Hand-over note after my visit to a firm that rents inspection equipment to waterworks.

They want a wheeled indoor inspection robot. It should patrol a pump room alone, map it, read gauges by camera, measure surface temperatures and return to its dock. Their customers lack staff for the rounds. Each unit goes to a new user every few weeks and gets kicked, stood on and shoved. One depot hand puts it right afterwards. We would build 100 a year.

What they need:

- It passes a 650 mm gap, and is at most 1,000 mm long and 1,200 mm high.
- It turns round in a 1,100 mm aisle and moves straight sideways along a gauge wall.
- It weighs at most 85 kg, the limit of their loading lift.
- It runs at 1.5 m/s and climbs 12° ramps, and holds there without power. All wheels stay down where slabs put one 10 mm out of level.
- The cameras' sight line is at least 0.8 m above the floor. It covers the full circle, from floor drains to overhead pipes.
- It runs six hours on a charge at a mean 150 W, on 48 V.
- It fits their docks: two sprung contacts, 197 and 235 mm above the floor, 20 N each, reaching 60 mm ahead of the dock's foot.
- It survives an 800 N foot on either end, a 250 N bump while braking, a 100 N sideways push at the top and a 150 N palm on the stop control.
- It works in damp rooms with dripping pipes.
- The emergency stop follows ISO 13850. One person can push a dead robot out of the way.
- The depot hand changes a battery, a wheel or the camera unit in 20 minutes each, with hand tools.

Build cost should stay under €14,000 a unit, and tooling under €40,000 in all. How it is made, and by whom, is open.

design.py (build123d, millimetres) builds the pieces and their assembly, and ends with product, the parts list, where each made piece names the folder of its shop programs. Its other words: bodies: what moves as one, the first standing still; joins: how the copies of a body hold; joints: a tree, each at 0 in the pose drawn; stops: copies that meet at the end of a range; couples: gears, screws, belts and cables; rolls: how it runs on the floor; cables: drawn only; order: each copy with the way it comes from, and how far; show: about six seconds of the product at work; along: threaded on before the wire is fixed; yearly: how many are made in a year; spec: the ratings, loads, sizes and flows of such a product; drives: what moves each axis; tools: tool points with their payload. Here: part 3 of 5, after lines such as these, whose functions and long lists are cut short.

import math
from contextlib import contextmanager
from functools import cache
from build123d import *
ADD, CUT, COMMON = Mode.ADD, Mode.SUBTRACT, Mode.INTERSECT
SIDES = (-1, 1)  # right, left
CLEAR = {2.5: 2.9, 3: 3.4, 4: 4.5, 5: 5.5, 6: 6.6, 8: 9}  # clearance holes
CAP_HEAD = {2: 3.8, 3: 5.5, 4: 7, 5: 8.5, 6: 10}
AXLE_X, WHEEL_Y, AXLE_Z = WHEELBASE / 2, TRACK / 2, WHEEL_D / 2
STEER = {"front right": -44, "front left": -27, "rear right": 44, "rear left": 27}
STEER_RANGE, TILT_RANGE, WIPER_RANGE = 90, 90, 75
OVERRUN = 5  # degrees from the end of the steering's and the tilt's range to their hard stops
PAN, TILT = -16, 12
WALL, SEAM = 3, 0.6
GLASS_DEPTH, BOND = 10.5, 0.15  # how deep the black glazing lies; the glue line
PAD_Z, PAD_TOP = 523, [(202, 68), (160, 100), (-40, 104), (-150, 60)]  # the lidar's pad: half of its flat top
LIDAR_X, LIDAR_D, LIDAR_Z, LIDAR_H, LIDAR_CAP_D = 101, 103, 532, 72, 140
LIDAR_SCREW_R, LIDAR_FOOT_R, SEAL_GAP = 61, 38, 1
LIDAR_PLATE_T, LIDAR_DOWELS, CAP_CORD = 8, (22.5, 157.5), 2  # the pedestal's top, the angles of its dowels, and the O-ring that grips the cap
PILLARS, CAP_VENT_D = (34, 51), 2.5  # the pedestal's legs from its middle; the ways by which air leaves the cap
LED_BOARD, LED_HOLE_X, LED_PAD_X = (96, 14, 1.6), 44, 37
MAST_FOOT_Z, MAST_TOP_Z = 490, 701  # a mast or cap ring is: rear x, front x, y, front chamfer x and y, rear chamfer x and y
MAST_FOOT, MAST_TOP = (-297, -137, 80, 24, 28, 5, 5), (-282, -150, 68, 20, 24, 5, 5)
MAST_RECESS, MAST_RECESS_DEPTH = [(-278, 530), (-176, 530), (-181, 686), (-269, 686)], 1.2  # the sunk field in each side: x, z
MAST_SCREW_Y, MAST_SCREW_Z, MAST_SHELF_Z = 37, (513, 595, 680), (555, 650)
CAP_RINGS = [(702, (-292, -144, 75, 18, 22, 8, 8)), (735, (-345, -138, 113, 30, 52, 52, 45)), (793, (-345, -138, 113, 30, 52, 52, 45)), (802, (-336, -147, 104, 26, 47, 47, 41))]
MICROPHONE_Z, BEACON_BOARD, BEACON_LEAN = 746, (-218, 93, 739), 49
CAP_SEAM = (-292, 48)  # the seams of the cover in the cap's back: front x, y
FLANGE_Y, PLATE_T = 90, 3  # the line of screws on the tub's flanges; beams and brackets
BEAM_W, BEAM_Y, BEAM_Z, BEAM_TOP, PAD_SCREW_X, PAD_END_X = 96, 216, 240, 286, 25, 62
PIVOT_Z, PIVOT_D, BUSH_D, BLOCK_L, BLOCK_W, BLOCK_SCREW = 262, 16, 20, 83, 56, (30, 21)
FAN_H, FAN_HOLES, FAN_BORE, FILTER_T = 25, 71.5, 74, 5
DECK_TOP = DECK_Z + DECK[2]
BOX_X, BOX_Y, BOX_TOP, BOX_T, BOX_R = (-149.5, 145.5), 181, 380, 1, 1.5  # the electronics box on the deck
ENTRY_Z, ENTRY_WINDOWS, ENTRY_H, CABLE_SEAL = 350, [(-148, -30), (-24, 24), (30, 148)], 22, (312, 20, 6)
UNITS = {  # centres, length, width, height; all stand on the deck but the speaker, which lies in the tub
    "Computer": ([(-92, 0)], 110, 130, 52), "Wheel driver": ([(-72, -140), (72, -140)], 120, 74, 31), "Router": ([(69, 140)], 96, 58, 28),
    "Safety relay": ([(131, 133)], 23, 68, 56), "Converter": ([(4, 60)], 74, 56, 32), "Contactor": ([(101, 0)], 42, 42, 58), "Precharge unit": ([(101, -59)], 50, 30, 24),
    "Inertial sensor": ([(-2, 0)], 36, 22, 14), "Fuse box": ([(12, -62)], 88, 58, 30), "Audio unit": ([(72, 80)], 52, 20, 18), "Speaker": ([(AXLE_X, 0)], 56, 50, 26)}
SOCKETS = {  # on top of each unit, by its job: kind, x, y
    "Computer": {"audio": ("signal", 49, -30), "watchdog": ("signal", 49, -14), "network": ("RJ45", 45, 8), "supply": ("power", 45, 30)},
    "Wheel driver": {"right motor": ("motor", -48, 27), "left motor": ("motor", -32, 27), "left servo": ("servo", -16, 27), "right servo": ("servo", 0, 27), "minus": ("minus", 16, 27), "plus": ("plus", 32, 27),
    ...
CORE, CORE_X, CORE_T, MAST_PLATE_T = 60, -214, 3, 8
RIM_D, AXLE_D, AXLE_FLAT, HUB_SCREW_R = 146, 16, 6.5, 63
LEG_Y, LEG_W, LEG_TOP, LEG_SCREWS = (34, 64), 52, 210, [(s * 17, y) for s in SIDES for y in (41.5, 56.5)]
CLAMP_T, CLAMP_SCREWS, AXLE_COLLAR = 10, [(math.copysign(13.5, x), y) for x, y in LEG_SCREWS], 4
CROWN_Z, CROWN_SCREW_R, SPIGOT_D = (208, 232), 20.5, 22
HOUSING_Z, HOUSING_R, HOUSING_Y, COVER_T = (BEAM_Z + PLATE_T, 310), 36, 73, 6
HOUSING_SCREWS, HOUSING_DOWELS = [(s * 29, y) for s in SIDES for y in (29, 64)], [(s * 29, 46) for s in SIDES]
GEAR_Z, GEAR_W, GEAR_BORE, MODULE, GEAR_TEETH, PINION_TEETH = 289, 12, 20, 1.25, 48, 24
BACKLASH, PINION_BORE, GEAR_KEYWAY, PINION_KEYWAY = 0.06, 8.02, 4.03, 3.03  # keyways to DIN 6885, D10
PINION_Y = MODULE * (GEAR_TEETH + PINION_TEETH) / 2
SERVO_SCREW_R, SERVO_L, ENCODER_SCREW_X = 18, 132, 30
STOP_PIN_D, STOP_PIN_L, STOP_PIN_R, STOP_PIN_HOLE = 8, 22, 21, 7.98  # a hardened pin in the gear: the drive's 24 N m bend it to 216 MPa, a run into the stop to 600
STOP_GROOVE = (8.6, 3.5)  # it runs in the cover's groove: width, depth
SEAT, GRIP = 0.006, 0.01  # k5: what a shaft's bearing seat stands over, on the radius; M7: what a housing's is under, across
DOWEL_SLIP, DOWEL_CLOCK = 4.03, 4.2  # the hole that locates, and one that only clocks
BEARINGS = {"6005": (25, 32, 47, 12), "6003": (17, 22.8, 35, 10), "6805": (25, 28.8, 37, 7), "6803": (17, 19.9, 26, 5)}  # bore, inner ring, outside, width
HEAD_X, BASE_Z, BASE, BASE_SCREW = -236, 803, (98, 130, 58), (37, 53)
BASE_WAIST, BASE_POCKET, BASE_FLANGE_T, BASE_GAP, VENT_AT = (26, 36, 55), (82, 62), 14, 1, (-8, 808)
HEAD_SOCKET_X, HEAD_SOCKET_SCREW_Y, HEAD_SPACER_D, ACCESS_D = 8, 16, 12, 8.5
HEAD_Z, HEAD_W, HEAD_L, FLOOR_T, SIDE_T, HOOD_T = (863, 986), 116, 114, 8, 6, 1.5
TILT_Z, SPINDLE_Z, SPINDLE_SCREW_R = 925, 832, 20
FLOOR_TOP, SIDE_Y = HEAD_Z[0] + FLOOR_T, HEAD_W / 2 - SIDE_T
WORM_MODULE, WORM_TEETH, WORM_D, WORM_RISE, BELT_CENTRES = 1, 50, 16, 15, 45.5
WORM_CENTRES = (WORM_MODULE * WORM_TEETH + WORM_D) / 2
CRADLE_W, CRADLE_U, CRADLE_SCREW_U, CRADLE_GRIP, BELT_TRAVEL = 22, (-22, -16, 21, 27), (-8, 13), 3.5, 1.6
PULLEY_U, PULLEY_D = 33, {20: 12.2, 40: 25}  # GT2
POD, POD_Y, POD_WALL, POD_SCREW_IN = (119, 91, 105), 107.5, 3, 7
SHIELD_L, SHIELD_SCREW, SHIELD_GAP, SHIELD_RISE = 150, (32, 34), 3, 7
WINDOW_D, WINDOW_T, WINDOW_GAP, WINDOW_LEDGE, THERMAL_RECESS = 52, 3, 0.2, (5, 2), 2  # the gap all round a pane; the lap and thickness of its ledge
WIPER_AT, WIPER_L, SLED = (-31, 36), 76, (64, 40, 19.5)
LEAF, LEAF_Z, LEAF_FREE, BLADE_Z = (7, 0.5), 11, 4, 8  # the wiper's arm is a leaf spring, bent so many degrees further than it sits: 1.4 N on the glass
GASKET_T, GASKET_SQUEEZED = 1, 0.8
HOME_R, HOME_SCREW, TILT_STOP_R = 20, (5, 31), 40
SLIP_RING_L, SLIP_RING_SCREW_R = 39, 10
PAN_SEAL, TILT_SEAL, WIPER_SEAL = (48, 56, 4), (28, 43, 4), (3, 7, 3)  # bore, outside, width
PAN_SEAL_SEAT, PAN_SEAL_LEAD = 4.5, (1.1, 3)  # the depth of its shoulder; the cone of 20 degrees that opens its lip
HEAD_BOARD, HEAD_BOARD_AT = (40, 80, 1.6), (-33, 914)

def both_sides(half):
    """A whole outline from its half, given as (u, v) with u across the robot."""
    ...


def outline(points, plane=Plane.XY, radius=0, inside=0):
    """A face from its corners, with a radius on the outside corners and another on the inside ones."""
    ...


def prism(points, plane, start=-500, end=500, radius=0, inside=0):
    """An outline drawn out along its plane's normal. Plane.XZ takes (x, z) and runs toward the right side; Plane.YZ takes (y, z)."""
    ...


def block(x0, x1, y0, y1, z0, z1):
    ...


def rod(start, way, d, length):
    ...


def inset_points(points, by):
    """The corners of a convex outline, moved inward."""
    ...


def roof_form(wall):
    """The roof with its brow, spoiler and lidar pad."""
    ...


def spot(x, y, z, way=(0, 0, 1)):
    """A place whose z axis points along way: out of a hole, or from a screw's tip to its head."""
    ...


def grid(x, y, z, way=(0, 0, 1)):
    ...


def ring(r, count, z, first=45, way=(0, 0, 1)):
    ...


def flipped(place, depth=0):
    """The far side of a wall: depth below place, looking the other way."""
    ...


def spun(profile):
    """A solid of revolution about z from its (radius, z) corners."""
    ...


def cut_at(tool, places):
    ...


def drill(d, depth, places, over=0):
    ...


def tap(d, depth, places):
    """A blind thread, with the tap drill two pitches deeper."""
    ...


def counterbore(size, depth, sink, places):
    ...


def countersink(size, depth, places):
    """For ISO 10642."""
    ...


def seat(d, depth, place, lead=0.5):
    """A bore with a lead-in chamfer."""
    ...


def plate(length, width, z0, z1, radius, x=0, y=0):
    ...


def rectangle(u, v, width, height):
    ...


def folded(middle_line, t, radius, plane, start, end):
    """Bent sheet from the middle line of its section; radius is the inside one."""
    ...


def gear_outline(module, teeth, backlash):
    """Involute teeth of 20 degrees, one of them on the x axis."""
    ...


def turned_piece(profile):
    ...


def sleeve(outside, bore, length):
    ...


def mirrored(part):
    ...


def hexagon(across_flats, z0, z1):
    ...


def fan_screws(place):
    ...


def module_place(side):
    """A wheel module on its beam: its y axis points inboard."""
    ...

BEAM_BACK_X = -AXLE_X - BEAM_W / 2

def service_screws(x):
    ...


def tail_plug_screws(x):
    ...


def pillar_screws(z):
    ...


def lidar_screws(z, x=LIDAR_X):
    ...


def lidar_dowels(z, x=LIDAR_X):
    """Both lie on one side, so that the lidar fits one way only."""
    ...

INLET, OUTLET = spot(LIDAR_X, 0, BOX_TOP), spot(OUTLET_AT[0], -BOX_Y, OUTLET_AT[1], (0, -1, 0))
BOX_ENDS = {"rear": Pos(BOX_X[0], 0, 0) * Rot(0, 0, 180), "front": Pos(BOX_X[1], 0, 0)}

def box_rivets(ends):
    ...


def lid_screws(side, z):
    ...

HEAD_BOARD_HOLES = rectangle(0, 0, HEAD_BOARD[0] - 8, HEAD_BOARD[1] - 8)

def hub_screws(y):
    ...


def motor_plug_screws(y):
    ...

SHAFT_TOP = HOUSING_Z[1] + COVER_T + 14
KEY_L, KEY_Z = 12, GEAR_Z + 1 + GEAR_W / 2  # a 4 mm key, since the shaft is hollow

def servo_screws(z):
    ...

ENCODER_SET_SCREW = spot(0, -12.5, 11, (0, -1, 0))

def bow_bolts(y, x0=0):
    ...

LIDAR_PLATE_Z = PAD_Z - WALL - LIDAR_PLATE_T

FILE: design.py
def make_lidar_pillar():
    length = LIDAR_PLATE_Z - DECK_TOP
    with BuildPart() as pillar:
        add(hexagon(12, 0, length))
        tap(5, 14, [spot(0, 0, length), spot(0, 0, 0, (0, 0, -1))])
    return pillar.part


def make_lidar_plate():
    """It ties the pillars into one pedestal, which stays on the deck; the lidar goes back on it by two dowels."""
    top = LIDAR_PLATE_Z + LIDAR_PLATE_T
    with BuildPart() as table:
        add(rod((LIDAR_X, 0, LIDAR_PLATE_Z), (0, 0, 1), LIDAR_CAP_D + 6, LIDAR_PLATE_T))
        drill(80, LIDAR_PLATE_T, [spot(LIDAR_X, 0, top)])
        countersink(5, LIDAR_PLATE_T, pillar_screws(top))
        drill(5, LIDAR_PLATE_T, lidar_screws(top))
        for d, place in zip((DOWEL_SLIP, DOWEL_CLOCK), lidar_dowels(top)):
            drill(d, LIDAR_PLATE_T, [place])
    return table.part


def make_roof_spacer():
    return sleeve(8, 5.3, WALL + SEAL_GAP)


def make_lidar_seal():
    return sleeve(LIDAR_CAP_D, LIDAR_CAP_D - 9, 1.6 * SEAL_GAP)


def make_lidar_ring():
    r, t = LIDAR_CAP_D / 2, LIDAR_Z - PAD_Z - SEAL_GAP
    with BuildPart() as base:
        add(spun([(10, 0), (r, 0), (r, t - 3), (r - 3, t), (10, t)]))
        counterbore(5, t, 5.5, lidar_screws(t, 0))
        drill(4, 5, [flipped(place) for place in lidar_dowels(0, 0)])
        counterbore(4, t, 4.5, ring(LIDAR_FOOT_R, 3, 0, 0, (0, 0, -1)))
    return base.part


def make_lidar():
    r = LIDAR_D / 2
    with BuildPart() as lidar:
        add(spun([(0, 0), (r, 0), (r, 14), (r - 1, 15), (r - 1, LIDAR_H - 11), (r, LIDAR_H - 10), (r, LIDAR_H), (0, LIDAR_H)]))
        drill(4, 9, ring(LIDAR_FOOT_R, 3, 0, 0, (0, 0, -1)))
    return lidar.part


def make_lidar_cap():
    """It is pushed on over an O-ring, and pulled off to reach the screws below. Its hollow breathes over the ring, through two ways that open under the brim."""
    r, bore, groove, vent = LIDAR_CAP_D / 2, LIDAR_D / 2 + 0.15, LIDAR_D / 2 + 0.8 * CAP_CORD, LIDAR_D / 2 + 8
    hollow = [(0, 7.5), (r - 45, 6.5), (bore - 5, 4), (bore - 5, 0)]
    skirt = [(bore, 0), (bore, -2.5), (groove, -2.5), (groove, -5.3), (bore, -5.3), (bore, -6.5), (bore + 0.5, -7), (bore + 4, -7), (bore + 6, -2)]
    with BuildPart() as cap:
        add(spun([*hollow, *skirt, (r, -2), (r, 1), (r - 20, 7), (r - 45, 10), (0, 11)]))
        drill(CAP_VENT_D, 2 * vent, [spot(vent, 0, 0.4, (1, 0, 0))])
        drill(CAP_VENT_D + 0.5, 4, [spot(s * vent, 0, -2, (0, 0, -1)) for s in SIDES])
    return cap.part


def make_cap_ring():
    with BuildPart() as cord:
        Torus(LIDAR_D / 2 + 0.4 * CAP_CORD, CAP_CORD / 2)
    return cord.part


# ======== Mast

def make_mast_foot():
    z = BEAM_Z + PLATE_T
    with BuildPart() as foot:
        add(plate(BEAM_W - 13, 2 * FLANGE_Y + 24, z, z + MAST_PLATE_T, 6))
        drill(CLEAR[6], MAST_PLATE_T, grid(PAD_SCREW_X, FLANGE_Y, z + MAST_PLATE_T))
        add(plate(40, 40, z, z + MAST_PLATE_T, 8, CORE_X + AXLE_X), mode=CUT)
    return foot.part


CORE_Z, CORE_PORT_Z = (BEAM_Z + PLATE_T + MAST_PLATE_T, BASE_Z - BASE_GAP - WALL - MAST_PLATE_T), (ENTRY_Z, 750)


def cover_screws(x):
    return [spot(x, s * 16, z + WALL / 2, (-1, 0, 0)) for s, z in zip(SIDES, MAST_SHELF_Z)]


def make_mast_core():
    with BuildPart() as core:
        add(plate(CORE, CORE, *CORE_Z, CORE_T + 1))
        add(plate(CORE - 2 * CORE_T, CORE - 2 * CORE_T, *CORE_Z, 1), mode=CUT)
        drill(24, CORE_T, [spot(CORE / 2, 0, z, (1, 0, 0)) for z in CORE_PORT_Z])
        drill(CLEAR[4], CORE_T, cover_screws(CORE / 2 - CORE_T))
        drill(10, CORE_T, cover_screws(-CORE / 2))  # for the driver
        drill(CLEAR[5], CORE_T, [place for s in SIDES for place in bow_bolts(s * CORE / 2, CORE_X)])
    return core.part


def make_grommet():
    return turned_piece([(10, -CORE_T - 2), (12.5, -CORE_T - 2), (14, -CORE_T), (12, -CORE_T), (12, 0), (14, 0), (14, 2), (10, 2)])


def make_mast_plate():
    with BuildPart() as top:
        add(plate(BASE[0] + 12, BASE[1] - 6, 0, MAST_PLATE_T, 16, 6))
        drill(5, MAST_PLATE_T, grid(*BASE_SCREW, MAST_PLATE_T))
        drill(22.5, MAST_PLATE_T, [spot(HEAD_SOCKET_X, 0, MAST_PLATE_T)])
        drill(3, MAST_PLATE_T, head_socket_screws(MAST_PLATE_T))
    return top.part


def head_socket_screws(z):
    return [spot(HEAD_SOCKET_X, s * HEAD_SOCKET_SCREW_Y, z) for s in SIDES]


def make_head_socket():
    """Mated: the mast's harness ends here, and the head's one plug comes off with the head."""
    with BuildPart() as socket:
        add([plate(24, 2 * HEAD_SOCKET_SCREW_Y + 8, 0, 2, 6, HEAD_SOCKET_X), rod((HEAD_SOCKET_X, 0, -12), (0, 0, 1), 22, 22)])
        drill(CLEAR[3], 2, head_socket_screws(2))
    return socket.part


def make_head_spacer():
    """It takes the head's bolts through the cap, metal on metal."""
    return sleeve(HEAD_SPACER_D, 5.3, WALL + BASE_GAP)

def make_base_gasket():
    """It seals the head to the cap, and keeps the cap down on the mast's plate."""
    t = 1.5 * BASE_GAP
    with BuildPart() as gasket:
        add(plate(*BASE[:2], 0, t, 6))
        add(plate(*BASE_POCKET, 0, t, 12), mode=CUT)
        drill(HEAD_SPACER_D + 0.6, t, grid(*BASE_SCREW, t))
    return gasket.part


def octagon(row, z, inset=0):
    rear, front, y, fx, fy, rx, ry = row
    half = [(front, y - fy), (front - fx, y), (rear + rx, y), (rear, y - ry)]
    return Wire.make_polygon([(x, y, z) for x, y in inset_points(half + [(x, -y) for x, y in half[::-1]], inset)])


def mast_form(inset):
    return Solid.make_loft([octagon(MAST_FOOT, MAST_FOOT_Z, inset), octagon(MAST_TOP, MAST_TOP_Z, inset)], ruled=True)


def mast_back(depth, y=0, z=MAST_FOOT_Z):
    """A place on the mast's sloping back, depth under it; z looks rearward."""
    lean = (MAST_TOP[0] - MAST_FOOT[0]) / (MAST_TOP_Z - MAST_FOOT_Z)
    return Location(Plane((MAST_FOOT[0] + lean * (z - MAST_FOOT_Z), y, z), x_dir=(0, 1, 0), z_dir=(-1, 0, lean))) * Pos(0, 0, -depth)


def mast_screws(depth):
    return [mast_back(depth, s * MAST_SCREW_Y, z) for z in MAST_SCREW_Z for s in SIDES]


def behind_mast(depth):
    return mast_back(depth) * block(-200, 200, -300, 300, 0, 50)


def roof_room():
    return Pos(0, 0, 1.5) * roof_form(0)


def make_mast_cover():
    """Open at the back; its shelves straddle the core and are screwed to it."""
    with BuildPart() as cover:
        add(mast_form(0) - mast_form(WALL))
        add([mast_form(1) & block(-300, 0, -100, 100, z, z + WALL) for z in MAST_SHELF_Z])
        add(mast_form(1) & behind_mast(2 * WALL + 0.3))
        add([place * rod((0, 0, 0), (0, 0, -1), 9, 8) for place in mast_screws(WALL + 0.3)])
        add([place * rod((0, 0, 0), (0, 0, -1), 11, 12) for place in cover_screws(CORE_X + CORE / 2)])
        add(behind_mast(WALL + 0.3), mode=CUT)
        add(block(-320, CORE_X + CORE / 2, -CORE / 2 - 0.2, CORE / 2 + 0.2, 400, 800), mode=CUT)
        add(prism(MAST_RECESS, Plane.XZ, radius=5) - mast_form(MAST_RECESS_DEPTH), mode=CUT)
        add(roof_room(), mode=CUT)
        drill(4.1, 8, mast_screws(WALL + 0.3))
        drill(5.1, 9, cover_screws(CORE_X + CORE / 2))
    return cover.part


def make_mast_back():
    with BuildPart() as back:
        add(mast_form(0) & behind_mast(WALL))
        add(roof_room(), mode=CUT)
        drill(CLEAR[3], WALL, mast_screws(0))
    return back.part


def cap_form(inset):
    """Its slopes are about 45 degrees, so a wall reaches further across them."""
    shifts = [(-0.01 * inset, 1.4), (0.45 * inset, 1), (-0.41 * inset, 1), (-inset, 0.41)]
    return Solid.make_loft([octagon(row, z + dz, inset * k) for (z, row), (dz, k) in zip(CAP_RINGS, shifts)], ruled=True)


def beacon_zone(side, gap):
    """The lens wraps the front corner, runs low along the side and rises at the rear corner."""
    line = [(-130, 722), (-130, 756), (-171, 756), (-171, 732), (-291, 732), (-291, 753), (-350, 753), (-350, 735), (-300, 722)]
    zone = prism(line, Plane.XZ, *sorted((-side * (64 + gap), -side * 130)))
    return zone & Pos(gap, 0, -gap) * zone & Pos(-gap, 0, gap) * zone if gap else zone


def beacon_board_place(side):
    """The back of the LED board: z looks down and out through the lens."""
    (x, y, z), lean = BEACON_BOARD, math.radians(BEACON_LEAN)
    return Location(Plane((x, side * y, z), x_dir=(side, 0, 0), z_dir=(0, side * math.cos(lean), -math.sin(lean))))


def make_mast_cap():
    posts = [beacon_board_place(side) * Pos(s * LED_HOLE_X, 0, 0) for side in SIDES for s in SIDES]
    cover = lambda grow: block(-360, CAP_SEAM[0] + grow, -CAP_SEAM[1] - grow, CAP_SEAM[1] + grow, CAP_RINGS[1][0] + 2 - grow, 810)
    with BuildPart() as cap:
        add(cap_form(0) - cap_form(WALL))
        add([cap_form(1) & place * block(-3.5, 3.5, -40, 5, -9, 0) for place in posts])
        drill(1.7, 5.8, posts)
        add([beacon_zone(s, 0) for s in SIDES], mode=CUT)
        add(cover(0) - cover(-1) - cap_form(SEAM), mode=CUT)
        drill(HEAD_SPACER_D + 0.6, WALL, [Pos(HEAD_X, 0, 0) * place for place in grid(*BASE_SCREW, BASE_Z - BASE_GAP)])
        drill(48, WALL, [spot(HEAD_X + HEAD_SOCKET_X, 0, BASE_Z - BASE_GAP)])
        drill(14.2, WALL, [spot(CAP_RINGS[1][1][1], 0, MICROPHONE_Z, (1, 0, 0))])
    return cap.part


@cache
def make_left_beacon():
    with BuildPart() as lens:
        add((cap_form(0) - cap_form(WALL + 1)) & beacon_zone(1, BOND))
    return lens.part


def make_right_beacon():
    return mirrored(make_left_beacon())


def make_microphone():
    return turned_piece([(0, -14), (7, -14), (7, 0), (9, 0), (9, 1), (7, 2), (0, 2)])


# ======== Camera head

def access_holes(z):
    """With the head turned to them, a key reaches the pan cradle's screws from below."""
    return [Rot(0, 0, PAN) * spot(place.position.X, place.position.Y, z, (0, 0, -1)) for place in cradle_screws("pan", 0)]


VENT = spot(VENT_AT[0], -BASE[1] / 2, VENT_AT[1], (0, -1, 0))


def make_head_base():
    (length, width, height), (x, y, waist) = BASE, BASE_WAIST
    top, flange = BASE_Z + height, BASE_Z + BASE_FLANGE_T
    quarter = [(length / 2, y), (x, y), (x, waist)]  # the corners are cut back for the bolts, the sides for the pods to swing
    half = quarter + [(-u, v) for u, v in quarter[::-1]]
    with BuildPart() as base:
        add(plate(length, width, BASE_Z, flange, 6))
        add(prism(half + [(-u, -v) for u, v in half], Plane.XY, flange, top, 8, 8))
        add(plate(*BASE_POCKET, BASE_Z, SPINDLE_Z - 7, 12), mode=CUT)
        drill(PAN_SEAL[1] - 4, top - SPINDLE_Z, [spot(0, 0, top)])
        seat(PAN_SEAL[1], PAN_SEAL_SEAT, spot(0, 0, top))
        seat(28, 7, spot(0, 0, SPINDLE_Z))
        drill(CLEAR[4], 7, ring(SPINDLE_SCREW_R, 4, SPINDLE_Z))
        drill(CLEAR[5], BASE_FLANGE_T, grid(*BASE_SCREW, flange))
        drill(ACCESS_D, height, access_holes(BASE_Z))
        drill(5, (width - BASE_POCKET[1]) / 2 + 1, [VENT])
    return base.part


def push_plug(d, head):
    return turned_piece([(0, -6), (d / 2 - 0.4, -6), (d / 2 + 0.1, -5), (d / 2 + 0.1, 0), (head / 2, 0), (head / 2, 1), (head / 2 - 0.6, 1.6), (0, 1.6)])


def make_blanking_plug():
    return push_plug(ACCESS_D, 10)


def make_vent():
    return push_plug(5, 8)


def lip_seal(bore, outside, width):
    """A radial shaft seal, its lip toward +z."""
    r, rim = bore / 2, outside / 2 + 0.05
    return turned_piece([(r + 0.6, 0), (rim, 0), (rim, width), (rim - 0.7, width), (rim - 0.7, 1), (r + 0.9, 1), (r + 0.5, width - 0.5), (r - 0.1, width - 1)])


def make_pan_seal():
    return lip_seal(*PAN_SEAL)


PAN_BEARING_Z = (SPINDLE_Z + 8, FLOOR_TOP - 7)
PAN_NUT_Z, SLIP_RING_Z = FLOOR_TOP + WORM_RISE + 4, SPINDLE_Z - 4
SPINDLE_TOP = PAN_NUT_Z + 7


def make_pan_spindle():
    z, top = SPINDLE_Z, SPINDLE_TOP
    with BuildPart() as spindle:
        add(spun([(6.3, z - 4), (13.48, z - 4), (13.98, z - 3.5), (13.98, z), (25, z), (25, z + 6), (14, z + 6), (14, PAN_BEARING_Z[0]), (12.5 + SEAT, PAN_BEARING_Z[0]),
                  (12.5 + SEAT, FLOOR_TOP - 1), (12, FLOOR_TOP - 0.5), (10, FLOOR_TOP - 0.5), (10, top - 0.7), (9.3, top), (6.3, top)]))
        drill(4, 6, ring(SPINDLE_SCREW_R, 4, z, way=(0, 0, -1)))
        tap(3, 7, slip_ring_screws(SLIP_RING_Z))
        add(block(-12, -9, -10, 10, FLOOR_TOP + 1, FLOOR_TOP + 9), mode=CUT)  # the flat for the wheel's set screw
    return spindle.part


def make_pan_spacer():
    """It carries the press's and the nut's force from one inner ring to the other."""
    return sleeve(28.5, 25.2, PAN_BEARING_Z[1] - PAN_BEARING_Z[0] - BEARINGS["6805"][3])


def slip_ring_screws(z):
    return ring(SLIP_RING_SCREW_R, 2, z, 90, (0, 0, -1))


def make_slip_ring():
    """It goes in from below, its rotor's small plugs first."""
    with BuildPart() as capsule:
        add(spun([(0, -2), (13, -2), (13, 0), (6.25, 0), (6.25, SLIP_RING_L), (3.05, SLIP_RING_L), (3.05, SLIP_RING_L - 6), (0, SLIP_RING_L - 6)]))
        drill(CLEAR[3], 2, slip_ring_screws(-2))
    return capsule.part


def make_slip_ring_rotor():
    with BuildPart() as rotor:
        add(rod((0, 0, SLIP_RING_L - 6), (0, 0, 1), 6, 12))
        add([block(s * 2.2, s * 4, -4, 4, SLIP_RING_L + 0.5, SLIP_RING_L + 6) for s in SIDES], mode=CUT)
    return rotor.part


STAY_X = -36


def make_slip_ring_stay():
    """Its slit finger is slipped over the leads, reaches down the spindle and turns the rotor by its flats."""
    z, post, low = SPINDLE_TOP + 1, STAY_X + 5, SLIP_RING_Z + SLIP_RING_L + 1
    with BuildPart() as stay:
        add(prism([(STAY_X - 5, FLOOR_TOP), (post + 3, FLOOR_TOP), (post + 3, z), (6, z), (6, z + 3), (post, z + 3), (post, FLOOR_TOP + 3), (STAY_X - 5, FLOOR_TOP + 3)], Plane.XZ, -6, 6))
        add(rod((0, 0, low), (0, 0, 1), 11, z - low))
        add(block(-2.4, 2.4, -3.3, 7, low, z + 3), mode=CUT)
        drill(CLEAR[3], 3, [spot(STAY_X, 0, FLOOR_TOP + 3)])
    return stay.part


def home_place(axis):
    """On the wall under a worm wheel, in that wheel's axes at its zero."""
    return Pos(0, 0, FLOOR_TOP) if axis == "pan" else Location(Plane((0, -SIDE_Y, TILT_Z), x_dir=(0, 0, 1), z_dir=(0, 1, 0)))


def home_screws(z):
    return [spot(s * HOME_SCREW[0], -HOME_SCREW[1], z) for s in SIDES]


def make_home_sensor():
    """It sees the magnet in the worm wheel pass."""
    with BuildPart() as sensor:
        add([plate(10, 8, 0, WORM_RISE - 5.5, 1, 0, -HOME_R - 0.5), plate(2 * HOME_SCREW[0] + 8, 12, 0, 2, 2, 0, 2 - HOME_SCREW[1])])
        drill(CLEAR[3], 2, home_screws(2))
    return sensor.part


def drive_place(axis):
    """A worm drive in the head: z along the worm, y toward its motor; the wheel lies along x."""
    if axis == "pan":
        return Location(Plane((WORM_CENTRES, 0, FLOOR_TOP + WORM_RISE), x_dir=(-1, 0, 0), z_dir=(0, 1, 0)))
    return Location(Plane((0, WORM_RISE - SIDE_Y, TILT_Z + WORM_CENTRES), x_dir=(0, 0, 1), z_dir=(-1, 0, 0)))


def cradle_screws(axis, wall):
    return [drive_place(axis) * spot(0, -WORM_RISE - wall, u, (0, -1, 0)) for u in CRADLE_SCREW_U]


def cradle_holes(axis, wall):
    """Their play sets the worm's mesh."""
    drill(CLEAR[4], wall, cradle_screws(axis, wall))
    drill(8.5, wall - CRADLE_GRIP, cradle_screws(axis, wall))


def floor_screws(side, y):
    return [spot(x, side * y, HEAD_Z[0] + FLOOR_T / 2, (0, side, 0)) for x in (-44, 44)]


def make_head_floor():
    low, r, (ease, lead) = PAN_BEARING_Z[0], PAN_SEAL[0] / 2, PAN_SEAL_LEAD
    _, _, outside, width = BEARINGS["6805"]
    with BuildPart() as floor:
        add(block(HOOD_T - HEAD_L / 2, HEAD_L / 2 - HOOD_T, -SIDE_Y, SIDE_Y, HEAD_Z[0], FLOOR_TOP))
        add(spun([(0, low), (r - ease, low), (r, low + lead), (r, HEAD_Z[0]), (0, HEAD_Z[0])]))
        drill(outside - 4, FLOOR_TOP - low, [spot(0, 0, FLOOR_TOP)])
        seat(outside - GRIP, width, spot(0, 0, FLOOR_TOP))
        seat(outside - GRIP, width, spot(0, 0, low, (0, 0, -1)))
        cradle_holes("pan", FLOOR_T)
        drill(3, FLOOR_T, [spot(STAY_X, 0, FLOOR_TOP), *home_screws(FLOOR_TOP)])
        tap(3, 8, [place for s in SIDES for place in floor_screws(s, SIDE_Y)])
    return floor.part


def hood_screws(z):
    return grid(HEAD_L / 2 - 12, SIDE_Y + SIDE_T / 2, z)


def back_screws(x):
    """Through the head's back, or at a positive x through its front."""
    return [spot(x, s * (SIDE_Y + SIDE_T / 2), TILT_Z + k * 34, (x, 0, 0)) for s in SIDES for k in SIDES]


def tilt_stops(side):
    """Two screw heads on a side; a third, on the pod, meets them beyond the tilt's range."""
    angle = math.radians(TILT_RANGE + OVERRUN) + 2 * math.asin(CAP_HEAD[3] / 2 / TILT_STOP_R)
    return [spot(s * TILT_STOP_R * math.sin(angle), side * HEAD_W / 2, TILT_Z - TILT_STOP_R * math.cos(angle), (0, side, 0)) for s in SIDES]


def head_board_place():
    return Location(Plane((HEAD_BOARD_AT[0], SIDE_Y, HEAD_BOARD_AT[1]), x_dir=(1, 0, 0), z_dir=(0, -1, 0)))


def head_side(side):
    x, top = HEAD_L / 2 - HOOD_T, HEAD_Z[1] - HOOD_T
    _, _, outside, width = BEARINGS["6803"]
    with BuildPart() as wall:
        add(prism(rectangle(0, (HEAD_Z[0] + top) / 2, 2 * x, top - HEAD_Z[0]), Plane.XZ, *sorted((-side * SIDE_Y, -side * HEAD_W / 2)), radius=2.5))
        drill(outside - 3, SIDE_T, [spot(0, side * HEAD_W / 2, TILT_Z, (0, side, 0))])
        seat(outside - GRIP, width, spot(0, side * HEAD_W / 2, TILT_Z, (0, side, 0)), 0.3)
        countersink(3, SIDE_T, floor_screws(side, HEAD_W / 2))
        tap(3, 7, [place for place in hood_screws(top) + back_screws(-x) + back_screws(x) if place.position.Y * side > 0])
        drill(3, SIDE_T, tilt_stops(side))
        if side < 0:
            cradle_holes("tilt", SIDE_T)
            drill(3, SIDE_T, [home_place("tilt") * place for place in home_screws(0)])
        else:
            drill(3, SIDE_T, [head_board_place() * spot(u, v, 0) for u, v in HEAD_BOARD_HOLES])
    return wall.part


def make_right_head_side():
    return head_side(-1)


def make_left_head_side():
    return head_side(1)


def make_head_hood():
    m = HOOD_T / 2
    with BuildPart() as hood:
        add(folded([(HEAD_L / 2 - m, HEAD_Z[0]), (HEAD_L / 2 - m, HEAD_Z[1] - m), (-HEAD_L / 2, HEAD_Z[1] - m)], HOOD_T, 2, Plane.XZ, -HEAD_W / 2 - 2, HEAD_W / 2 + 2))
        drill(CLEAR[3], HOOD_T, hood_screws(HEAD_Z[1]) + back_screws(HEAD_L / 2))
    return hood.part


def make_head_back():
    with BuildPart() as back:
        add(block(-HEAD_L / 2, HOOD_T - HEAD_L / 2, -HEAD_W / 2 - 2, HEAD_W / 2 + 2, HEAD_Z[0], HEAD_Z[1] - HOOD_T - 0.3))
        drill(CLEAR[3], HOOD_T, back_screws(-HEAD_L / 2))
    return back.part


def make_hood_seal():
    """Stuck under the hood's rear edge, between the sides; the back squeezes it."""
    with BuildPart() as strip:
        add(block(HOOD_T - HEAD_L / 2 - 0.8, HOOD_T - HEAD_L / 2 + 2.2, 0.1 - SIDE_Y, SIDE_Y - 0.1, HEAD_Z[1] - HOOD_T - 3, HEAD_Z[1] - HOOD_T))
    return strip.part


def motor_plate_screws(u):
    return [spot(s * 6.5, 4.5 - WORM_RISE, u) for s in SIDES]


def make_worm_cradle():
    a, b, c, d = CRADLE_U
    with BuildPart() as cradle:
        add(block(-CRADLE_W / 2, CRADLE_W / 2, -WORM_RISE, 10, a, d))
        add(block(-CRADLE_W, CRADLE_W, 5 - WORM_RISE, 10, b, c), mode=CUT)
        drill(13 - GRIP, d - a, [spot(0, 0, d)])
        drill(4, 5, [spot(0, -WORM_RISE, u, (0, -1, 0)) for u in CRADLE_SCREW_U])
        drill(3, d - c, motor_plate_screws(d))
    return cradle.part


def stepper_screws(u):
    return [Pos(0, BELT_CENTRES, 0) * place for place in grid(15.5, 15.5, u)]  # NEMA 17


def make_motor_plate():
    u = CRADLE_U[3]
    with BuildPart() as mount:
        add(prism(both_sides([(CRADLE_W / 2, 0.5 - WORM_RISE), (CRADLE_W / 2, 14), (21, BELT_CENTRES - 21), (21, BELT_CENTRES + 21)]), Plane.XY, u, u + 3, 2, 3))
        drill(8, 3, [spot(0, 0, u + 3)])
        drill(CLEAR[3], 3, motor_plate_screws(u + 3))
        for d, places in ((22.3, [spot(0, BELT_CENTRES, u + 3)]), (CLEAR[3], stepper_screws(u + 3))):  # slots, to tension the belt
            cut_at(plate(d, d + BELT_TRAVEL, -3, 0, d / 2 - 0.01), places)
    return mount.part


def make_worm_bearing():
    """F686: its flange lies on z = 0."""
    return turned_piece([(4.25, -4), (6.5, -4), (6.5, 0), (7.5, 0), (7.5, 1), (4.25, 1)])


def make_worm_bearing_inner():
    return turned_piece([(3, -4), (4.2, -4), (4.2, 1), (3, 1)])


WORM_SCREW = Rot(0, 0, -110) * spot(6, 0, 15, (1, 0, 0))


def make_worm():
    lead, r = math.pi * WORM_MODULE, WORM_D / 2
    half = lambda radius: lead / 4 + (radius - r) * math.tan(math.radians(20))
    low, high, start = r - 1.25 * WORM_MODULE, r + 1.2 * WORM_MODULE, -4.5 * lead
    section = outline([(low, start - half(low)), (high, start - half(high)), (high, start + half(high)), (low, start + half(low))], Plane.XZ)
    groove = Solid.sweep(section, Edge.make_helix(lead, lead, r, (0, 0, start)), is_frenet=True)
    a, b = CRADLE_U[1] + 1, CRADLE_U[2] - 1
    with BuildPart() as worm:
        add(spun([(3, a), (4, a), (4, a + 1), (6, a + 1), (6, -10), (r + WORM_MODULE, -10), (r + WORM_MODULE, 10), (6, 10), (6, b - 1), (4, b - 1), (4, b), (3, b)]))
        for k in range(9):
            add(Pos(0, 0, k * lead) * groove, mode=CUT)
        drill(3, 4, [WORM_SCREW])
    return worm.part


def make_worm_wheel():
    """Its hub stands on z = 0."""
    twist = math.degrees(8 * WORM_MODULE / WORM_D / (WORM_MODULE * WORM_TEETH / 2))  # its teeth lean by the worm's lead angle
    with BuildPart() as wheel:
        teeth = Solid.extrude_linear_with_rotation(gear_outline(WORM_MODULE, WORM_TEETH, BACKLASH), (0, 0, 0), (0, 0, 8), twist)
        add(Pos(0, 0, WORM_RISE - 4) * Rot(0, 0, -twist / 2) * teeth)
        add(spun([(0, 0), (14, 0), (14, 1), (15.5, 1), (15.5, WORM_RISE - 4), (0, WORM_RISE - 4)]))
        drill(20.02, 20, [spot(0, 0, 20)])
        drill(4.1, 2, [spot(0, -HOME_R, WORM_RISE - 4, (0, 0, -1))])  # for the home magnet
        drill(4, 7, [spot(-15.5, 0, 5.5, (-1, 0, 0))])
    return wheel.part


def pulley_screw(teeth):
    return spot({20: 6, 40: 8}[teeth], 0, 11.7, (1, 0, 0))


def pulley(teeth, bore):
    r, hub = PULLEY_D[teeth] / 2, pulley_screw(teeth).position.X
    with BuildPart() as wheel:
        add(spun([(bore / 2, 0), (r + 2, 0), (r + 2, 1), (r, 1), (r, 8), (r + 2, 8), (r + 2, 9), (hub, 9), (hub, 15), (bore / 2, 15)]))
        drill(3, hub - 1, [pulley_screw(teeth)])
    return wheel.part


def make_worm_pulley():
    return pulley(40, 6)


def make_motor_pulley():
    return pulley(20, 5)


def make_belt():
    def loop(grow):
        big, small = PULLEY_D[40] / 2 + grow, PULLEY_D[20] / 2 + grow
        s = (big - small) / BELT_CENTRES
        c = math.sqrt(1 - s * s)
        a, b = ([(k * r * c, y + r * s) for k in SIDES] for r, y in ((big, 0), (small, BELT_CENTRES)))
        return Face(Wire([Edge.make_three_point_arc(a[0], (0, -big), a[1]), Edge.make_line(a[1], b[1]), Edge.make_three_point_arc(b[1], (0, BELT_CENTRES + small), b[0]), Edge.make_line(b[0], a[0])]))

    with BuildPart() as belt:
        add(Solid.extrude(loop(1.3), (0, 0, 6)))
        add(Solid.extrude(loop(0), (0, 0, 6)), mode=CUT)
    return belt.part


def make_stepper():
    with BuildPart() as motor:
        add([plate(42, 42, -34, 0, 5), rod((0, 0, 0), (0, 0, 1), 22, 2)])
        drill(5.1, 12, [spot(0, 0, 2)])
        drill(3, 6, grid(15.5, 15.5, 0))
    return motor.part


def make_stepper_shaft():
    return turned_piece([(0, -10), (2.5, -10), (2.5, 21.5), (0, 21.5)])


POD_INNER_Y, TILT_FLAT = POD_Y - POD[1] / 2, 6.8
CABLE_SLOT_Y, CABLE_SLOT_L = -19, 20  # here the leads swing clear of board, motors and wheels
TILT_SHAFT_END = POD_INNER_Y + POD_WALL + 9


def make_tilt_shaft():
    """Along z; its flats and cable slot look toward -x."""
    shoulder, neck = HEAD_W / 2 - BEARINGS["6803"][3], POD_INNER_Y - 0.5
    half = [(9.99, shoulder), (8.5 + SEAT, shoulder), (8.5 + SEAT, neck - 0.3), (8.2, neck), (8, neck), (8, TILT_SHAFT_END - 0.7), (7.3, TILT_SHAFT_END), (4.5, TILT_SHAFT_END)]
    with BuildPart() as shaft:
        add(spun(half + [(r, -z) for r, z in half[::-1]]))
        add([block(-11, -TILT_FLAT, -10, 10, s * neck, s * 80) for s in SIDES], mode=CUT)
        add(block(-11, -9, -10, 10, 2 - SIDE_Y, 11 - SIDE_Y), mode=CUT)
        add(prism(rectangle(0, CABLE_SLOT_Y, 8, CABLE_SLOT_L), Plane.YZ, -11, 0, radius=3.9), mode=CUT)
    return shaft.part


def make_pod_collar():
    """Its nose bears on the tilt bearing's inner ring only."""
    length = POD_INNER_Y - HEAD_W / 2
    return turned_piece([(8.55, 0), (9.9, 0), (9.9, 1), (14, 1), (14, length), (8.55, length)])


def make_tilt_seal():
    """An axial seal on the collar; its lip runs on the head's side at z = 0."""
    r, rim, width = TILT_SEAL[0] / 2 - 0.3, TILT_SEAL[1] / 2, TILT_SEAL[2]
    return turned_piece([(r, 1.2), (r + 2, 1.2), (r + 2, 2.6), (r + 3, 2.6), (rim - 2.2, -0.1), (rim - 1.4, -0.1), (r + 4.2, 3), (rim - 0.6, 3), (rim - 0.6, 1.2), (rim, 1.2), (rim, width), (r, width)])


def pod_corners():
    return rectangle(0, 0, POD[1] - 2 * POD_SCREW_IN, POD[2] - 2 * POD_SCREW_IN)


def pod_section():
    """The extrusion across x: outline and hollow, with a screw port in each corner."""
    _, width, height = POD
    y, z, boss = width / 2 - POD_WALL, height / 2 - POD_WALL, 8
    quarter = [(y, z - boss), (y - boss, z - boss), (y - boss, z)]
    half = quarter + [(-u, v) for u, v in quarter[::-1]]
    return outline(rectangle(0, 0, width, height), radius=5), outline(half + [(-u, -v) for u, v in half], radius=1, inside=4)


def shield_screws(y):
    return [spot(s * SHIELD_SCREW[0], y, SHIELD_SCREW[1], (0, 1, 0)) for s in SIDES]


def shield_posts(z):
    return [spot(s * SHIELD_SCREW[0], 0, z) for s in SIDES]


def sled_screws(z):
    return [spot(s * 22, 0, z, (0, 0, -1)) for s in SIDES]


POD_STOP = spot(0, -POD[1] / 2, -TILT_STOP_R, (0, -1, 0))


def make_pod_tube():
    """Drawn as the left one, about its middle."""
    length, width, height = POD
    outer, hollow = pod_section()
    with BuildPart() as tube:
        add(Solid.extrude(Plane.YZ.offset(-length / 2) * (outer - hollow).face(), (length, 0, 0)))
        ports = [spot(s * length / 2, y, z, (s, 0, 0)) for s in SIDES for y, z in pod_corners()]
        drill(2.5, length / 2, ports)
        drill(3, 9, ports)
        add(rod((0, -width / 2, 0), (0, 1, 0), 16.1, POD_WALL) & block(-9, 9, -width, 0, -TILT_FLAT - 0.03, 9), mode=CUT)
        drill(3, POD_WALL, [*shield_screws(width / 2), *shield_posts(height / 2), POD_STOP])
        countersink(3, POD_WALL, sled_screws(-height / 2))
    return tube.part


def make_pod_gasket():
    outer, hollow = pod_section()
    with BuildPart() as gasket:
        add(Solid.extrude((outer - hollow).face(), (0, 0, GASKET_T)))
        drill(CLEAR[3], GASKET_T, [spot(y, z, GASKET_T) for y, z in pod_corners()])
    return gasket.part


def pod_lid(recess=None, wiper=False):
    """x across the pod, y up, z outward. A pane is bonded on the ledge of a rebate and round its rim, its face recess under the lid's."""
    with BuildPart() as lid:
        add(plate(POD[1], POD[2], 0, 3, 5))
        countersink(3, 3, [spot(y, z, 3) for y, z in pod_corners()])
        if recess is not None:
            depth, (lap, ledge) = recess + WINDOW_T + BOND, WINDOW_LEDGE
            add(rod((0, 0, 3), (0, 0, -1), WINDOW_D + 7, depth + ledge))
            drill(WINDOW_D - 2 * lap, depth + ledge, [spot(0, 0, 3)])
            seat(WINDOW_D + 2 * WINDOW_GAP, depth, spot(0, 0, 3), 0.3)
        if wiper:
            drill(WIPER_SEAL[1], 3, [spot(*WIPER_AT, 3)])
            drill(2.4, 3, wiper_screws(3))
    return lid.part


def wiper_screws(z):
    return [spot(WIPER_AT[0] + x, WIPER_AT[1], z) for x in (9, 17)]


def make_pod_back():
    return pod_lid()


def make_thermal_front():
    return pod_lid(THERMAL_RECESS)


def make_camera_front():
    return pod_lid(0, True)  # flush, for the wiper


def make_window():
    return turned_piece([(0, 0), (WINDOW_D / 2, 0), (WINDOW_D / 2, WINDOW_T), (0, WINDOW_T)])


def make_sun_shield():
    """Drawn as the left one."""
    m, y, z = HOOD_T / 2, POD[1] / 2 + SHIELD_GAP, POD[2] / 2 + SHIELD_RISE
    with BuildPart() as shield:
        add(folded([(-POD[1] / 2, z + m), (y + m, z + m), (y + m, 21)], HOOD_T, 10, Plane.YZ, -SHIELD_L / 2, SHIELD_L / 2))
        fillet(shield.edges().filter_by(Axis.Y).group_by(Axis.Z)[0], 6)
        drill(CLEAR[3], HOOD_T, shield_screws(y + HOOD_T) + shield_posts(z + HOOD_T))
    return shield.part


def make_shield_spacer():
    return sleeve(7, 3.2, SHIELD_GAP)


def make_shield_post():
    return sleeve(7, 3.2, SHIELD_RISE)


def make_camera_sled():
    length, width, height = SLED
    with BuildPart() as sled:
        add(plate(length, width, 0, height, 4))
        add(plate(30, width - 8, 0, height - 3, 3), mode=CUT)
        drill(CLEAR[3], height, sled_screws(0))
    return sled.part


CAMERA_FOOT = POD[2] / 2 - POD_WALL - SLED[2]


def make_zoom_camera():
    with BuildPart() as camera:
        add([block(-45, 32, -25, 25, -CAMERA_FOOT, 28), rod((32, 0, 0), (1, 0, 0), 46, 23)])
        drill(38, 3, [spot(55, 0, 0, (1, 0, 0))])
        drill(3, 9, sled_screws(-CAMERA_FOOT))
    return camera.part


def make_thermal_camera():
    with BuildPart() as camera:
        add([block(-30, 12, -22, 22, -22, 22), block(-30, 30, -15, 15, -CAMERA_FOOT, -20), rod((12, 0, 0), (1, 0, 0), 34, 24), rod((36, 0, 0), (1, 0, 0), 44, 19)])
        drill(36, 3, [spot(55, 0, 0, (1, 0, 0))])
        drill(3, 9, sled_screws(-CAMERA_FOOT))
    return camera.part


def make_wiper_motor():
    """In the lid's axes."""
    x, y = WIPER_AT
    with BuildPart() as motor:
        add([block(x - 3, x + 21, y - 5, y + 4.5, -9, 0), rod((x + 12, y, -9), (0, 0, -1), 10, 26)])
        drill(3.1, 6, [spot(x, y, 0)])
        drill(2, 5, wiper_screws(0))
    return motor.part


def make_wiper_shaft():
    with BuildPart() as shaft:
        add(rod((0, 0, -6), (0, 0, 1), 3, 19.5))
        add(block(-2, 2, 1, 2, 7, 14), mode=CUT)
    return shaft.part


def make_wiper_seal():
    return lip_seal(*WIPER_SEAL)


def make_wiper_arm():
    """A leaf spring that carries the blade at its middle."""
    (width, t), middle = LEAF, -WIPER_L / 2 - 6
    with BuildPart() as arm:
        add(folded([(5, LEAF_Z + t / 2), (-10, LEAF_Z + t / 2), (middle + 6, BLADE_Z + t / 2), (middle - 6, BLADE_Z + t / 2)], t, 4 * t, Plane.YZ, -width / 2, width / 2))
        add(rod((0, 0, LEAF_Z), (0, 0, 1), 3.2, t) & block(-2, 2, -2, 1.08, LEAF_Z, LEAF_Z + t), mode=CUT)
    return arm.part


def make_wiper_blade():
    with BuildPart() as blade:
        add(prism([(-2.5, BLADE_Z), (-2.5, 6), (-0.4, 2.97), (0.4, 2.97), (2.5, 6), (2.5, BLADE_Z)], Plane.XZ, 14, WIPER_L - 2))
    return blade.part


# ======== Where each copy goes, and in which order
# Screws, set screws and plain nuts on metal go in with medium thread lock; the "Thread lock screws" come with a locking patch. Neither is drawn

AT, BODIES, JOINS, STEPS = {}, {"frame": []}, [], [[]]
X, Y, Z = Vector(1, 0, 0), Vector(0, 1, 0), Vector(0, 0, 1)
HOME = Location()


def way_of(place, local=Z):
    return (place * Pos(local)).position - place.position


def listed(vector):
    return [round(v, 4) + 0.0 for v in vector]


def copy(name, body, place):
    AT.setdefault(name, []).append(place)
    BODIES.setdefault(body, []).append(label := f"{name}-{len(AT[name])}")
    return label


def step(labels, way, travel):
    """way: one direction, or a list of straight moves from the copy's place outward."""
    if not STEPS[-1]:
        STEPS[-1].append({"put": labels})
    elif isinstance(way, list):
        STEPS[-1].append({"put": labels, "path": [listed(move) for move in way]})
    else:
        STEPS[-1].append({"put": labels, "from": listed(way), "travel": travel})


def put(name, body, places, way=None, travel=60, join=None):
    """Copies of one piece; each comes in along its own z unless a way is given. join: (how, to which copies)."""
    labels, ways = [], {}
    for place in places if isinstance(places, list) else [places]:
        labels.append(copy(name, body, place))
        own = way_of(place) if way is None else way
        ways.setdefault(str(own if isinstance(own, list) else listed(own)), (own, []))[1].append(labels[-1])
        JOINS.extend([labels[-1], other, join[0]] for other in (join or ())[1:])
    for own, together in ways.values():
        step(together, own, travel)
    return labels if isinstance(places, list) else labels[0]


def screws(name, body, places):
    return put(name, body, places, travel=float(name.split("x")[-1]) + 12)


@contextmanager
def aside(name, way, travel=300):
    """What is built on the bench and then goes in as one."""
    STEPS.append([])
    yield
    steps = STEPS.pop()
    STEPS[-1].append({"group": name, "steps": steps})
    step(["@" + name], way, travel)


def unit(parts, way, travel=60):
    """The parts of one bought unit: (name, body, place)."""
    labels = [copy(*part) for part in parts]
    step(labels, way, travel)
    return labels


def bearing(name, inner_body, outer_body, place, way, housing, travel=40):
    inner, outer = unit([(name + " inner", inner_body, place), (name + " outer", outer_body, place)], way, travel)
    JOINS.append([outer, housing, "press"])
    return inner


def placed(frame, places):
    return [frame * place for place in places]


JOINTS, COUPLES, DRIVES, WHEELS = [], [], [], []


def hinge(name, on, moves, place, local_axis=Z, **words):
    JOINTS.append({"name": name, "type": "hinge", "on": on, "moves": moves, "at": listed(place.position), "axis": listed(way_of(place, local_axis)), **words})


def corner_place(corner):
    end, side = corner.split()
    return Pos(AXLE_X if end == "front" else -AXLE_X, 0, 0) * module_place(1 if side == "left" else -1)

def fit_wheel_module(corner, carrier):
    fork, wheel, pinion, angle = corner + " fork", corner + " wheel", corner + " pinion", STEER[corner]
    fixed = corner_place(corner)
    turned, ratio, top = fixed * Rot(0, 0, angle), GEAR_TEETH / PINION_TEETH, HOUSING_Z[1] + COVER_T
    motor = fixed * Pos(0, PINION_Y, 0)
    output = motor * Rot(0, 0, 180 / PINION_TEETH - ratio * angle)
    with aside(corner + " steering", Z, 120):
        housing = put("Steering housing", carrier, fixed)
        put("Dowel 4x12", carrier, [fixed * Pos(x, y, HOUSING_Z[1] - 7) for x, y in HOUSING_DOWELS], join=("press", housing))
        lower = bearing("Steering bearing", fork, carrier, fixed * Pos(0, 0, HOUSING_Z[0]), -Z, housing)
        with aside(corner + " shaft", -Z, 120):
            shaft = put("Steering shaft", fork, turned)
            put("Gear key", fork, turned * Pos(GEAR_BORE / 2 + 1.5, 0, KEY_Z), way_of(turned, X), join=("press", shaft))
            put("Dowel 4x12", fork, turned * Pos(0, -CROWN_SCREW_R, CROWN_Z[1] - 6), -Z, join=("press", shaft))
        put("Bearing spacer", fork, turned * Pos(0, 0, HOUSING_Z[0] + 12), Z, 100)
        upper = bearing("Steering bearing", fork, carrier, fixed * Pos(0, 0, GEAR_Z - 12), Z, housing, 80)
        JOINS.extend([inner, shaft, "press"] for inner in (lower, upper))
        gear = put("Steering gear", fork, turned * Pos(0, 0, GEAR_Z))
        put("Shaft nut", fork, turned * Pos(0, 0, GEAR_Z + 1 + GEAR_W))
        put("Dowel 8x22", fork, turned * Pos(0, -STOP_PIN_R, HOUSING_Z[1] + STOP_GROOVE[1] - 0.5 - STOP_PIN_L), join=("press", gear))
        with aside(corner + " servo", Z, 60):
            put("Gear cover", carrier, fixed)
            servo, spindle = unit([("Steering servo", carrier, motor * Pos(0, 0, top)), ("Steering servo output", pinion, output * Pos(0, 0, top))], Z)
            screws("Countersunk screw M4x12", carrier, placed(fixed, servo_screws(HOUSING_Z[1])))
            small = put("Steering pinion", pinion, output * Pos(0, 0, GEAR_Z + 1), -Z)
            put("End washer", pinion, output * Pos(0, 0, GEAR_Z), -Z)
            screws("Thread lock screw M3x8", pinion, [flipped(output * Pos(0, 0, GEAR_Z))])
        unit([("Steering encoder", carrier, fixed * Pos(0, 0, top)), ("Steering encoder hub", fork, turned * Pos(0, 0, top + 0.5))], Z)
        screws("Set screw M3x4", fork, [turned * Pos(0, 0, top + 0.5) * ENCODER_SET_SCREW])
        screws("Button screw M3x8", carrier, [fixed * Pos(s * ENCODER_SCREW_X, 0, top + 2) for s in SIDES])
        put("Cable bush", fork, turned * Pos(0, 0, SHAFT_TOP), travel=20, join=("press", shaft))
    screws("Cap screw M6x80", carrier, [fixed * Pos(x, y, top) for x, y in HOUSING_SCREWS])
    with aside(corner + " leg", -Z, 60):
        put("Fork leg", fork, turned)
        crown = put("Fork crown", fork, turned, Z)
        put("Cable grip", fork, turned, way_of(turned, Y), 30, ("press", crown))
        screws("Cap screw M6x25", fork, [turned * Pos(x, y, CROWN_Z[1] - 8) for x, y in LEG_SCREWS])
    screws("Cap screw M5x20", fork, placed(turned, ring(CROWN_SCREW_R, 4, CROWN_Z[0] + 9, way=(0, 0, -1))))
    with aside(corner + " hub motor", -Z, 150):
        rings = [(f"Hub bearing {which}", body, turned * spot(0, y, AXLE_Z, (0, 1, 0))) for y in (-28, 19) for which, body in (("inner", fork), ("outer", wheel))]
        stator, rotor, _, tyre, *_ = unit([("Hub motor stator", fork, turned), ("Hub motor rotor", wheel, turned), ("Hub motor cover", wheel, turned), ("Tyre", wheel, turned),
                                           ("Hub brake", fork, turned), ("Hub brake disc", wheel, turned), *rings], Z)
        screws("Button screw M4x10", wheel, placed(turned, hub_screws(-26)))
    put("Axle clamp", fork, turned, -Z)
    screws("Cap screw M5x20", fork, [turned * spot(x, y, AXLE_Z - AXLE_FLAT - CLAMP_T, -Z) for x, y in CLAMP_SCREWS])
    put("Motor plug", fork, turned, way_of(turned, Y), 30)
    screws("Button screw M4x10", fork, placed(turned, motor_plug_screws(LEG_Y[1] + 3)))
    hinge(corner + " steer", carrier, fork, fixed * Pos(0, 0, GEAR_Z), range=[-STEER_RANGE - angle, STEER_RANGE - angle])
    hinge(pinion, carrier, pinion, motor * Pos(0, 0, GEAR_Z))
    hinge(wheel, fork, wheel, turned * Pos(0, 0, AXLE_Z), Y if "right" in corner else -Y)
    COUPLES.append({"follows": pinion, "drive": corner + " steer", "ratio": -ratio, "between": [small, gear]})
    DRIVES.extend([{"joint": corner + " steer", "by": [servo, spindle], "rated": 12, "peak": 24, "speed": 120},
                   {"joint": wheel, "by": [stator, rotor], "rated": 7, "peak": 18, "speed": 860, "brake": True}])
    WHEELS.append([wheel, tyre])


def fit_axle(end, body):
    at = Pos(AXLE_X if end == "front" else -AXLE_X, 0, 0)
    channel = put(end.capitalize() + " beam", body, at)
    put("Clinch nut M6", body, [at * module_place(s) * spot(x, y, BEAM_Z, -Z) for s in SIDES for x, y in HOUSING_SCREWS], join=("press", channel))
    if end == "front":
        pivot = put("Pivot block", body, at * Pos(0, 0, PIVOT_Z))
        screws("Thread lock screw M6x12", body, placed(at, grid(*BLOCK_SCREW, BEAM_Z, -Z)))
        put("Pivot bush", body, [at * spot(s * BLOCK_L / 2, 0, PIVOT_Z, X * s) for s in SIDES], join=("press", pivot))
    else:
        for name, places in (("Clinch nut M6", service_screws(BEAM_BACK_X)), ("Clinch nut M4", tail_plug_screws(BEAM_BACK_X))):
            put(name, body, [flipped(place, PLATE_T) for place in places], travel=20, join=("press", channel))
    for side in ("right", "left"):
        fit_wheel_module(f"{end} {side}", body)


def socket(name, job, nth=0):
    _, x, y = SOCKETS[name][job]
    return (AT[name][nth] * Pos(x, y, UNITS[name][3])).position


def fit_box():
    with aside("electronics box", Z, 280):
        hood = put("Box hood", "frame", HOME)
        nuts = [place for side in SIDES for place in lid_screws(side, BOX_TOP)] + fan_screws(OUTLET)
        put("Clinch nut M4", "frame", [flipped(place, BOX_T) for place in nuts], travel=20, join=("press", hood))
        for way, (end, at) in zip(SIDES, BOX_ENDS.items()):
            wall, middle = put("Box wall", "frame", at, X * way), Pos(at.position + X * way * CABLE_SEAL[2] / 2 + Z * ENTRY_Z)
            put("Rivet 3x2", "frame", box_rivets([at]), travel=15)
            for turn in (0, 180):
                put(end.capitalize() + " cable seal", "frame", middle * Rot(0, turn, 0), X * way, 20, ("glue", wall))
        put("Fan", "frame", INLET)
        screws("Button screw M4x8", "frame", fan_screws(flipped(INLET, BOX_T)))
        for place in (INLET * Pos(0, 0, FAN_H), OUTLET):
            put("Fan filter", "frame", place)
            screws("Button screw M4x10", "frame", fan_screws(place * Pos(0, 0, FILTER_T)))
